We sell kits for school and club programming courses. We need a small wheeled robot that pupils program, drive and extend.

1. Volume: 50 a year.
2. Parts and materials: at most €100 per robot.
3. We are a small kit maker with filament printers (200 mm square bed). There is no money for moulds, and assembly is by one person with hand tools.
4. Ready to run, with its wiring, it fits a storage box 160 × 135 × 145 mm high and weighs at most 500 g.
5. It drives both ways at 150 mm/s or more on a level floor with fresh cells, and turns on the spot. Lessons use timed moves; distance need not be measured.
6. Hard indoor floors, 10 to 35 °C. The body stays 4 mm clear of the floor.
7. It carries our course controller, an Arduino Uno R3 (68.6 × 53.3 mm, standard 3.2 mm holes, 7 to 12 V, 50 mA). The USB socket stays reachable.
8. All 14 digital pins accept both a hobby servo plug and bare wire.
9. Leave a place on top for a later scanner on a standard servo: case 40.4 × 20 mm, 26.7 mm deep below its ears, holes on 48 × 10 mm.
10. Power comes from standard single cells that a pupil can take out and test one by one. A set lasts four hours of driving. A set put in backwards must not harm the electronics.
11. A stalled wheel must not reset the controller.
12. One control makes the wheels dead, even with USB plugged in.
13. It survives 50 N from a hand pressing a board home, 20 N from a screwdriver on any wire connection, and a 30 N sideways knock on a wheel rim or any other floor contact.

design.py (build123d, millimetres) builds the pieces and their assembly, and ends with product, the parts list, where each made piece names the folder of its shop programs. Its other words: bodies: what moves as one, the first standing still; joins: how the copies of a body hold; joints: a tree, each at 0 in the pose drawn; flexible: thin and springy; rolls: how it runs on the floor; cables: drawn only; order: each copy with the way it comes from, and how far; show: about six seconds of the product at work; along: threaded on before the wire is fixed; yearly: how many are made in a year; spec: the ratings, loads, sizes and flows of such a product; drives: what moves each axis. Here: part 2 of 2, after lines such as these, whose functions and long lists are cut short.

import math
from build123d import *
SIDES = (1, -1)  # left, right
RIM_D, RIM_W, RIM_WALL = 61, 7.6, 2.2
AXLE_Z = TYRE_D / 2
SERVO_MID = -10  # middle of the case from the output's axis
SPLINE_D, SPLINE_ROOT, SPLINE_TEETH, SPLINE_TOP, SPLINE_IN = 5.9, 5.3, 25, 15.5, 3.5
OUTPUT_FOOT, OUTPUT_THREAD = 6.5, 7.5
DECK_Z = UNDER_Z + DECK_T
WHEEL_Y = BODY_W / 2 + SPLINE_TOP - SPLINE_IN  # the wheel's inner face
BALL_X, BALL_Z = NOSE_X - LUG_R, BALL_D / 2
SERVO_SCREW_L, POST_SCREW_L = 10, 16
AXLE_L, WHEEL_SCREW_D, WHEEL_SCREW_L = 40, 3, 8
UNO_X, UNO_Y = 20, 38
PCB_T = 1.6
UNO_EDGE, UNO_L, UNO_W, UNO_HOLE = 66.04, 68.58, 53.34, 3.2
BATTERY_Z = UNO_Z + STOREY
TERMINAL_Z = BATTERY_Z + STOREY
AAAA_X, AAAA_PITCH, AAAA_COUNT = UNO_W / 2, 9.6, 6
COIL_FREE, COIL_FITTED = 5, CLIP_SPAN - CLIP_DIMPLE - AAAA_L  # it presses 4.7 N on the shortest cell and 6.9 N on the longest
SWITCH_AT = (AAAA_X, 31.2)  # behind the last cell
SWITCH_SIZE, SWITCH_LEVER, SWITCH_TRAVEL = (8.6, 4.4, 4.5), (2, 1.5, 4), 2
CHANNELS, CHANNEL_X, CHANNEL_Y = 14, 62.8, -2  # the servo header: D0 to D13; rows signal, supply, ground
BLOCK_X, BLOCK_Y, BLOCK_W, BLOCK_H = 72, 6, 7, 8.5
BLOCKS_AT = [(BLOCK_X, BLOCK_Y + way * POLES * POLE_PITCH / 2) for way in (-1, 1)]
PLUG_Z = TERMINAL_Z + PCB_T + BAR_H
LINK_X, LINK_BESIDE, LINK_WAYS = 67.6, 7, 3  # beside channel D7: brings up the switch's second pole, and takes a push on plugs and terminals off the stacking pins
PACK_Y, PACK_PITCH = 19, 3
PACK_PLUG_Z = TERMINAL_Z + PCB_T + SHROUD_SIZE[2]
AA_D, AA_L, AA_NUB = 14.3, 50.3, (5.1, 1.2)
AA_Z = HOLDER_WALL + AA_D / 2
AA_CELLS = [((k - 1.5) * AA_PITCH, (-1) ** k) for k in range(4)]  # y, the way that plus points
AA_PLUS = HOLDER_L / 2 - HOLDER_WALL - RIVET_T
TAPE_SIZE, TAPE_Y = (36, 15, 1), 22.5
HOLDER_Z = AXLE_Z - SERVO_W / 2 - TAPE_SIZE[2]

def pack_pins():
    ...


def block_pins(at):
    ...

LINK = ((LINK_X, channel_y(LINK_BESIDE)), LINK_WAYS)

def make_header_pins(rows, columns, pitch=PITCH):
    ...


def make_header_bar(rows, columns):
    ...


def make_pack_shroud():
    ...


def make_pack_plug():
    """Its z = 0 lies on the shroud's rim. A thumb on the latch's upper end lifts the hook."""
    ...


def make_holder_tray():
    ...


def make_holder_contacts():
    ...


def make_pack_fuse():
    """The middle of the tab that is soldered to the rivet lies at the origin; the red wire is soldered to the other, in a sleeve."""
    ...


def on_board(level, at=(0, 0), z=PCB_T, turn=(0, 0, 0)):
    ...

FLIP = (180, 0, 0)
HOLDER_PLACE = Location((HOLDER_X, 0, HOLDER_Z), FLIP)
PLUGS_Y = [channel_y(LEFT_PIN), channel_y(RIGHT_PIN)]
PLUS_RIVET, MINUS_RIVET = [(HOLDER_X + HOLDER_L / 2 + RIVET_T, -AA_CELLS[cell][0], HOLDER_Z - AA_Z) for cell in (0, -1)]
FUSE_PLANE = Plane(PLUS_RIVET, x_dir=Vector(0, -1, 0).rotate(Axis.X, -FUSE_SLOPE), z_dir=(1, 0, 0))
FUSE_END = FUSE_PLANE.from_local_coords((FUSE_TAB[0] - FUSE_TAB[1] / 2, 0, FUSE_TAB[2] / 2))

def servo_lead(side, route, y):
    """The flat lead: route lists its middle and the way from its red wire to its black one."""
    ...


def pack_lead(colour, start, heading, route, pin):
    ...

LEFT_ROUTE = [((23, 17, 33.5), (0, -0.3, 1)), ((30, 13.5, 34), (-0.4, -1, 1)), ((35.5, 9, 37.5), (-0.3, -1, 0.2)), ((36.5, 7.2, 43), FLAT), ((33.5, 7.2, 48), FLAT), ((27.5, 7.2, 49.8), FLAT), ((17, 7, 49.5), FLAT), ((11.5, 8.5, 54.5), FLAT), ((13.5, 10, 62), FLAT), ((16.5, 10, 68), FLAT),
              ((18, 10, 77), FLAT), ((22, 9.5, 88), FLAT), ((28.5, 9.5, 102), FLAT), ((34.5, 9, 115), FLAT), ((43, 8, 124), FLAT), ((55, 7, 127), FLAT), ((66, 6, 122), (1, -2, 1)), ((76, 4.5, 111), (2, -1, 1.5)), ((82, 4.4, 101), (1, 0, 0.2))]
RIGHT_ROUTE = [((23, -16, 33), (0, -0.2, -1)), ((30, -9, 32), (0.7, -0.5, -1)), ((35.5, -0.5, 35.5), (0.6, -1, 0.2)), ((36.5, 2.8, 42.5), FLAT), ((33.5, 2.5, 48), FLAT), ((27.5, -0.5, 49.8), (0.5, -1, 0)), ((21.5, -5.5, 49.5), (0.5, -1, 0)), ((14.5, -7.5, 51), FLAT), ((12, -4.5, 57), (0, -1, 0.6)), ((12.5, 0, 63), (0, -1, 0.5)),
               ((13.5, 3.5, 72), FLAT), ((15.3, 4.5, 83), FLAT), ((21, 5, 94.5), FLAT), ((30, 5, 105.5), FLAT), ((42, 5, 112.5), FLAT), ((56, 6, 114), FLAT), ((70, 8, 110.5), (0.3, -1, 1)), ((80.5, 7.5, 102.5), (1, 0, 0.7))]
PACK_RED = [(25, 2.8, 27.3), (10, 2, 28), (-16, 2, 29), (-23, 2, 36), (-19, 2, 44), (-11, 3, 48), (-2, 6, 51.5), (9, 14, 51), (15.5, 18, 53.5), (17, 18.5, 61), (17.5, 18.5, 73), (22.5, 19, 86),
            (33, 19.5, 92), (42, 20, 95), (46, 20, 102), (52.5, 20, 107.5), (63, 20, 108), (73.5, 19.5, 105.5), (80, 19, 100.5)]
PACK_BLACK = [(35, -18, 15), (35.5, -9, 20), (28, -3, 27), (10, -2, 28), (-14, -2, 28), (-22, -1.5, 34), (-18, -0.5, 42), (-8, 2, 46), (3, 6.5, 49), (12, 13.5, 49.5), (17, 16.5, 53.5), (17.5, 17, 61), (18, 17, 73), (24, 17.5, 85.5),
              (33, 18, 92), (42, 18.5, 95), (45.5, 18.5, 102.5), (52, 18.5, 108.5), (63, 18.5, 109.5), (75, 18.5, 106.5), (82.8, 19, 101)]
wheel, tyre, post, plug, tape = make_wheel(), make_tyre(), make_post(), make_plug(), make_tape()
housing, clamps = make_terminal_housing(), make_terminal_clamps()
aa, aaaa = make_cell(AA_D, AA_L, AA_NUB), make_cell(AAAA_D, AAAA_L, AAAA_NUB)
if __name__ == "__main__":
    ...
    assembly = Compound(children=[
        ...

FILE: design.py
        on_board(TERMINAL_Z, (CHANNEL_X, CHANNEL_Y)) * make_header_bar(3, CHANNELS),  # Servo header bar-1
        on_board(TERMINAL_Z, (CHANNEL_X, CHANNEL_Y)) * make_header_pins(3, CHANNELS),  # Servo header pins-1
        on_board(TERMINAL_Z, (CHANNEL_X, PACK_Y)) * make_pack_shroud(),  # Pack header shroud-1
        on_board(TERMINAL_Z, (CHANNEL_X, PACK_Y)) * make_header_pins(2, 1, PACK_PITCH),  # Pack header pins-1
        on_board(TERMINAL_Z, LINK[0], 0, FLIP) * make_header_bar(1, LINK_WAYS),  # Link header bar-1
        on_board(TERMINAL_Z, LINK[0], 0, FLIP) * make_header_pins(1, LINK_WAYS),  # Link header pins-1
        *[on_board(TERMINAL_Z, at) * housing for at in BLOCKS_AT],  # Terminal block housing
        *[on_board(TERMINAL_Z, at) * clamps for at in BLOCKS_AT],  # Terminal block clamps
        *[on_board(PLUG_Z, (CHANNEL_X, y), 0) * plug for y in PLUGS_Y],  # Plug
        on_board(PACK_PLUG_Z, (CHANNEL_X, PACK_Y), 0) * make_pack_plug(),  # Pack plug-1
        *[Location((SERVO_MID, side * TAPE_Y, HOLDER_Z)) * tape for side in SIDES],  # Tape
        HOLDER_PLACE * make_holder_tray(),  # Battery holder tray-1
        HOLDER_PLACE * make_holder_contacts(),  # Battery holder contacts-1
        FUSE_PLANE.location * make_pack_fuse(),  # Pack fuse-1
        *[HOLDER_PLACE * Location((way * (AA_PLUS - AA_L), y, AA_Z), (0, 90 * way, 0)) * aa for y, way in AA_CELLS],  # AA cell
    ])


def copies(name, *numbers):
    return [f"{name}-{n}" for n in numbers]


def put(names, way, travel):
    return {"put": names, "from": list(way), "travel": travel}


def stacking_header(name, ways, colour):
    unit = f"stacking header, female 1x{ways}, 2.54 mm pitch, 8.5 mm high, 10.5 mm pins, {colour}, 3 A"
    return {f"{name} strip": {"bought": unit, "material": "pbt, glass-filled", "finish": {"black": "black plastic", "green": GREEN}[colour], "grams": round(0.06 * ways, 2)},
            f"{name} pins": {"bought": unit, "material": "phosphor bronze, gold flash", "finish": "gold", "grams": round(0.04 * ways, 2)}}


def both(name, n=1, parts=("strip", "pins")):
    return [f"{name} {part}-{n}" for part in parts]


RED, GREEN = "#f5382f plastic", "#74b888 plastic"
ABOVE, BELOW = (0, 0, 1), (0, 0, -1)
SERVO = "hobby servo standard 60 g, continuous rotation, steel output in ball bearings, 6 V, 50 rpm, 0.26 N m, 0.9 A stalled"
CONTROLLER = "Arduino Uno R3 controller board, 7 to 12 V, 50 mA"
HOLDER = "battery holder 4 x AA, 58 x 62 x 16, leads, 6 V, 2 A"
WHEEL = "servo wheel 67 x 7.6, moulded ABS, 25-tooth spline, with rubber tyre"
SWITCH = "slide switch DPDT, 8.6 x 4.4, 2 mm travel, lever 4, 12 V, 0.1 A"
PACK_HEADER = "wire-to-board header, 2 ways, 3.0 mm pitch, upright, shrouded and keyed, 5 A"
LINK_SOCKET, LINK_HEADER = "board-to-board socket 1x3, 2.54 mm pitch, 8.5 mm high, 3 A", "pin header 1x3, 2.54 mm pitch, straight, 3 A"
BLOCK = "terminal block, 9 poles, pcb 3.5 mm, 1 mm2, 125 V, 8 A"
BATTERY_HEADERS = [("Header 6", 1), ("Header 8", 1), ("Header 8", 2), ("Header 10", 1)]
CONTROLLER_PARTS = both("Controller", parts=("board", "sockets", "chips", "metalwork", "reset"))
CLIPS = ("Cell clip", "Cell spring clip")
WHEEL_NAMES = {1: "left wheel", 2: "right wheel"}

product = {
    "name": "A printed two-wheeled servo robot",
    "yearly": 50,
    "pieces": {
        "Chassis": {"folder": "chassis", "material": "PLA", "finish": RED},
        "Post": {"folder": "post", "material": "acetal (POM)", "finish": RED},
        "Locating post": {"folder": "locating_post", "material": "acetal (POM)", "finish": RED},
        "Ball": {"folder": "ball", "material": "PLA", "finish": "black plastic"},
        "Battery board": {"folder": "battery_board", "material": "FR4", "finish": "#1c8a62 plastic"},
        "Terminal board": {"folder": "terminal_board", "material": "FR4", "finish": "black plastic"},
        "Servo case": {"bought": SERVO, "material": "ABS", "finish": "black plastic", "grams": 58.3},  # with motor, gears, bearings and driver, which aren't drawn
        "Servo case screws": {"bought": SERVO, "material": "zinc steel", "finish": "zinc steel", "grams": 0.3},  # the heads of four long screws
        "Servo output": {"bought": SERVO, "material": "steel", "finish": "nickel", "grams": 1.4,
                         "threads": [{"male": False, "d": WHEEL_SCREW_D, "pitch": 0.5, "from": [0, 0, SPLINE_TOP], "to": [0, 0, SPLINE_TOP - OUTPUT_THREAD]}]},
        "Wheel": {"bought": WHEEL, "material": "ABS", "finish": "#9e2f38 plastic", "grams": 11},
        "Tyre": {"bought": WHEEL, "material": "rubber NR", "finish": "#3c3c3c rubber", "grams": 5},
        "Servo screw": {"bought": f"ISO7045 M3x{SERVO_SCREW_L}"},
        "Servo nut": {"bought": "ISO10511 M3"},
        "Wheel screw": {"bought": f"ISO7045 M{WHEEL_SCREW_D}x{WHEEL_SCREW_L}", "finish": "blackened steel"},
        "Axle screw": {"bought": f"ISO7045 M4x{AXLE_L}"},
        "Axle nut": {"bought": "ISO10511 M4"},  # its insert locks the axle; it doesn't draw the lugs together
        "Post screw": {"bought": f"ISO7045 M3x{POST_SCREW_L}"},
        "Post nut": {"bought": "ISO10511 M3"},
        "Controller board": {"bought": CONTROLLER, "material": "FR4", "finish": "#123a78 plastic", "grams": 11},
        "Controller sockets": {"bought": CONTROLLER, "material": "pbt, glass-filled", "finish": "black plastic", "grams": 2.5},
        "Controller chips": {"bought": CONTROLLER, "material": "epoxy", "finish": "black plastic", "grams": 6},
        "Controller metalwork": {"bought": CONTROLLER, "material": "brass, nickel plated", "finish": "nickel", "grams": 5.4},
        "Controller reset": {"bought": CONTROLLER, "material": "pom", "finish": "red plastic", "grams": 0.1},
        **stacking_header("Header 6", 6, "black"), **stacking_header("Header 8", 8, "black"), **stacking_header("Header 10", 10, "black"),
        **stacking_header("Green header 8", 8, "green"), **stacking_header("Green header 10", 10, "green"),
        "Cell clip": {"bought": "battery clip for AAAA cells, pcb, with fixed end contact", "material": "spring steel, nickel plated", "finish": "nickel", "grams": 0.4, "flexible": True},
        "Cell spring clip": {"bought": f"battery clip for AAAA cells, pcb, with conical spring, {COIL_FREE} mm free", "material": "spring steel, nickel plated", "finish": "nickel", "grams": 0.45, "flexible": True},
        "Link socket strip": {"bought": LINK_SOCKET, "material": "pbt, glass-filled", "finish": "black plastic", "grams": 0.11},
        "Link socket pins": {"bought": LINK_SOCKET, "material": "phosphor bronze, gold flash", "finish": "gold", "grams": 0.05},
        "Link header bar": {"bought": LINK_HEADER, "material": "pbt, glass-filled", "finish": "black plastic", "grams": 0.06},
        "Link header pins": {"bought": LINK_HEADER, "material": "brass, gold flash", "finish": "gold", "grams": 0.12},
        "AAAA cell": {"bought": "alkaline cell AAAA LR8D425, 1.5 V, 600 mAh", "material": "steel", "finish": "white paint", "grams": 6.5},
        "Switch body": {"bought": SWITCH, "material": "zinc steel", "finish": "zinc steel", "grams": 0.37},
        "Switch lever": {"bought": SWITCH, "material": "pom", "finish": "black plastic", "grams": 0.04},
        "Servo header bar": {"bought": "pin header 3x14, 2.54 mm pitch, straight, 3 A", "material": "pbt, glass-filled", "finish": "black plastic", "grams": 0.8},
        "Servo header pins": {"bought": "pin header 3x14, 2.54 mm pitch, straight, 3 A", "material": "brass, gold flash", "finish": "gold", "grams": 1.7},
        "Pack header shroud": {"bought": PACK_HEADER, "material": "pa66", "finish": "black plastic", "grams": 0.4},
        "Pack header pins": {"bought": PACK_HEADER, "material": "brass, tinned", "finish": "tin", "grams": 0.08},
        "Terminal block housing": {"bought": BLOCK, "material": "pa66", "finish": GREEN, "grams": 1.6},
        "Terminal block clamps": {"bought": BLOCK, "material": "brass, tinned", "finish": "tin", "grams": 3.4},
        "Plug": {"bought": "servo plug, 3 ways, 2.54 mm pitch, crimped sockets, 3 A", "material": "pbt, glass-filled", "finish": "black plastic", "grams": 0.5},
        "Pack plug": {"bought": "wire-to-board plug, 2 ways, 3.0 mm pitch, keyed, with latch, crimped sockets, 5 A", "material": "pa66", "finish": "black plastic", "grams": 0.5},
        "Pack fuse": {"bought": "resettable PTC fuse, battery strap 21 x 5.2, 15 V, holds 1.9 A, trips at 3.9 A", "material": "nickel", "finish": "nickel", "grams": 0.3},
        "Tape": {"bought": "double-sided foam tape 36 x 15 x 1", "material": "foam", "finish": "white foam", "grams": 0.1},
        "Battery holder tray": {"bought": HOLDER, "material": "ABS", "finish": "black plastic", "grams": 12},
        "Battery holder contacts": {"bought": HOLDER, "material": "spring steel, nickel plated", "finish": "nickel", "grams": 3, "flexible": True},  # springs, rivets and links as one; only the springs give
        "AA cell": {"bought": "CELL AA", "finish": "#22307a paint", "grams": 23},
    },
    "bodies": {
        "frame": ["Chassis-1"],
        **{name: [f"{piece}-{n}" for piece in ("Servo output", "Wheel", "Tyre", "Wheel screw")] for n, name in WHEEL_NAMES.items()},
        "ball": ["Ball-1"],
        "switch": ["Switch lever-1"],
    },
    "joins": [
        *[[f"Tape-{n}", other, "glue"] for n in (1, 2) for other in (f"Servo case-{n}", "Battery holder tray-1")],  # the tape's own adhesive
        *[[f"AA cell-{n}", "Battery holder tray-1", "snap"] for n in range(1, 5)],
        ["Controller metalwork-1", "Controller board-1", "solder"],
        *[[*both(name, n), "press"] for name, n in [*BATTERY_HEADERS, ("Link socket", 1), ("Green header 8", 1), ("Green header 10", 1)]],
        *[[f"{name} pins-{n}", "Battery board-1", "solder"] for name, n in [*BATTERY_HEADERS, ("Link socket", 1)]],
        *[[f"{clip}-{n}", "Battery board-1", "solder"] for clip in CLIPS for n in range(1, AAAA_COUNT + 1)],
        *[[f"{clip}-{n}", f"AAAA cell-{n}", "clamp"] for clip in CLIPS for n in range(1, AAAA_COUNT + 1)],
        ["Pack fuse-1", "Battery holder contacts-1", "solder"],
        ["Switch body-1", "Battery board-1", "solder"],
        *[[part, "Terminal board-1", "solder"] for part in ("Green header 8 pins-1", "Green header 10 pins-1", "Servo header pins-1", "Pack header pins-1", "Link header pins-1", *copies("Terminal block clamps", 1, 2))],
        # Boards and plugs are plugged on, and pull off by hand: what grips their pins is a spring contact in each socket, not a press fit
        *[[f"{name} pins-{n}", "Controller sockets-1", "press"] for name, n in BATTERY_HEADERS],
        ["Green header 8 pins-1", "Header 8 strip-2", "press"], ["Green header 10 pins-1", "Header 10 strip-1", "press"], ["Link header pins-1", "Link socket strip-1", "press"],
        ["Plug-1", "Servo header pins-1", "press"], ["Plug-2", "Servo header pins-1", "press"], ["Pack plug-1", "Pack header pins-1", "press"],
        ["Pack plug-1", "Pack header shroud-1", "snap"],
    ],
    "joints": [
        *[{"name": name, "type": "hinge", "on": "frame", "moves": name, "at": [0, side * WHEEL_Y, AXLE_Z], "axis": [0, 1, 0]} for side, name in zip(SIDES, WHEEL_NAMES.values())],
        {"name": "ball", "type": "hinge", "on": "frame", "moves": "ball", "at": [BALL_X, 0, BALL_Z], "axis": [0, 1, 0]},
        {"name": "switch", "type": "slide", "on": "frame", "moves": "switch", "at": [UNO_X + SWITCH_AT[0], SWITCH_AT[1], BATTERY_Z + PCB_T + SWITCH_SIZE[2]], "axis": [1, 0, 0], "range": [0, SWITCH_TRAVEL]},
    ],
    # A wheel sits on its servo's output with no gearing between. Peak is the stall torque, rated a third of it, and the speed is that without load.
    "drives": [{"joint": name, "by": [f"Servo case-{n}", f"Servo output-{n}"], "rated": 0.09, "peak": 0.26, "speed": 300, "brake": False} for n, name in WHEEL_NAMES.items()],
    "rolls": {"along": [1, 0, 0], "wheels": [["left wheel", "Tyre-1"], ["right wheel", "Tyre-2"], ["ball", "Ball-1"]]},
    # Logic rail: six AAAA cells, 9 V, 50 mA, through the battery board's 0.2 A resettable fuse, its diode and the switch's first pole to VIN; the controller makes its own 5 V.
    # Servo rail: four AA cells, 6 V, 0.3 A running and 1.8 A stalled, through the 1.9 A resettable fuse on the holder, by the red and black pack wires to the keyed Pack plug-1,
    # then through the terminal board's 6.7 A MOSFET. A like one ahead of it, turned round, blocks a pack that is filled the wrong way round.
    # Stop: the switch's second pole grounds the switching MOSFET's gate through the link. At "off" both rails are dead and no cell drains, also while USB feeds the controller.
    # Left servo: its own driver, pulses from D9, by the left lead to Plug-1. Right servo: its own driver, pulses from D10, by the right lead to Plug-2.
    # Both rails share ground through the stacking headers and the link. Servo leads are 0.14 mm2 and bear 2 A; pack wires (0.22 mm2), plugs and pins bear 3 A.
    # There are no brakes, encoders or sensors.
    # The leads come on the servos and the holder, and are laid in slack loops without clips. A servo's flat lead is drawn as three wires
    "cables": [*servo_lead(1, LEFT_ROUTE, PLUGS_Y[0]), *servo_lead(-1, RIGHT_ROUTE, PLUGS_Y[1]),
               pack_lead("red", FUSE_END, FUSE_PLANE.x_dir, PACK_RED, pack_pins()[0]), pack_lead("black", MINUS_RIVET, (1, 0, 0), PACK_BLACK, pack_pins()[1])],
    "order": [
        {"put": ["Chassis-1"]},
        put(["Locating post-1"], ABOVE, 20), put(["Post screw-3"], BELOW, 50),
        put(["Ball-1"], BELOW, 40), put(["Axle nut-1"], (0, 1, 0), 25), put(["Axle screw-1"], (0, -1, 0), 60),  # driven only until its head touches
        *[step for n, side in enumerate(SIDES, 1) for step in (
            put(both("Servo", n, ("case", "case screws", "output")), (0, side, 0), 40),
            put(copies("Servo nut", *range(4 * n - 3, 4 * n + 1)), (0, -side, 0), 10),
            put(copies("Servo screw", *range(4 * n - 3, 4 * n + 1)), (0, side, 0), 25))],
        put(copies("Post", 1, 2, 3), ABOVE, 20), put(copies("Post screw", 1, 2), BELOW, 50),
        put(CONTROLLER_PARTS, ABOVE, 25),  # the servo leads are brought up through the deck before it
        # The two nuts on top don't turn: a gripper holds each by its flats, or an open spanner from the board's edge, and its screw is driven from under the deck.
        put([*copies("Post nut", 1, 2), "Post screw-4"], ABOVE, 25), put(["Post nut-3"], BELOW, 35),
        {"group": "battery shield", "steps": [
            {"put": ["Battery board-1"]},
            *[put(both(name, n), ABOVE, 20) for name, n in BATTERY_HEADERS], put(both("Link socket"), ABOVE, 15),
            *[put(copies(clip, *range(1, AAAA_COUNT + 1)), ABOVE, 15) for clip in CLIPS],
            put(both("Switch", parts=("body", "lever")), ABOVE, 15),
            put(copies("AAAA cell", *range(1, AAAA_COUNT + 1)), ABOVE, 15)]},
        put(["@battery shield"], ABOVE, 25),
        {"group": "terminal shield", "steps": [
            {"put": ["Terminal board-1"]},
            put(both("Link header", parts=("bar", "pins")), BELOW, 15),  # soldered first, while the top is bare
            put(both("Servo header", parts=("bar", "pins")), ABOVE, 15), put(both("Pack header", parts=("shroud", "pins")), ABOVE, 15),
            *[put(both("Terminal block", n, ("housing", "clamps")), ABOVE, 15) for n in (1, 2)],
            put(both("Green header 8"), ABOVE, 20), put(both("Green header 10"), ABOVE, 20)]},
        put(["@terminal shield"], ABOVE, 25),
        put(copies("Tape", 1, 2), BELOW, 25),
        {"group": "pack", "steps": [{"put": both("Battery holder", parts=("tray", "contacts"))}, put(["Pack fuse-1"], (1, 0, 0), 10)]},
        put(["@pack"], BELOW, 30),
        *[put([cell], BELOW, 25) for cell in copies("AA cell", 1, 2, 3, 4)],
        *[step for n, side in enumerate(SIDES, 1) for step in (put([f"Wheel-{n}", f"Tyre-{n}"], (0, side, 0), 20), put([f"Wheel screw-{n}"], (0, side, 0), 15))],
        *[put([plug], ABOVE, 20) for plug in ("Plug-1", "Plug-2", "Pack plug-1")],
    ],
    "show": [
        {"move": {"switch": SWITCH_TRAVEL}, "seconds": 0.4},
        {"move": {"roll": 300}, "seconds": 2},
        {"move": {"roll": 300}, "seconds": 1},
        {"move": {"roll": 0}, "seconds": 2},
    ],
    "spec": {
        "grams": 475,
        "volts": 6, "watts": 2,  # the servo rail, running
        "loads": [
            {"on": "Chassis-1", "newtons": 50, "way": list(BELOW), "at": [UNO_X + UNO_W / 2, 0, DECK_Z]},  # a hand presses a board home
            {"on": "Terminal board-1", "newtons": 20, "way": list(BELOW), "at": [UNO_X + BLOCK_X, block_pins(BLOCKS_AT[0])[0][1], TERMINAL_Z + PCB_T]},
            {"on": "Ball-1", "newtons": 30, "way": [0, 1, 0], "at": [BALL_X, 0, BALL_Z]},  # a knock from the side
            {"on": "Wheel-1", "newtons": 30, "way": [0, -1, 0], "at": [0, WHEEL_Y + RIM_W, AXLE_Z + RIM_D / 2 - RIM_WALL / 2]},  # the same, on a rim
        ],
    },
}
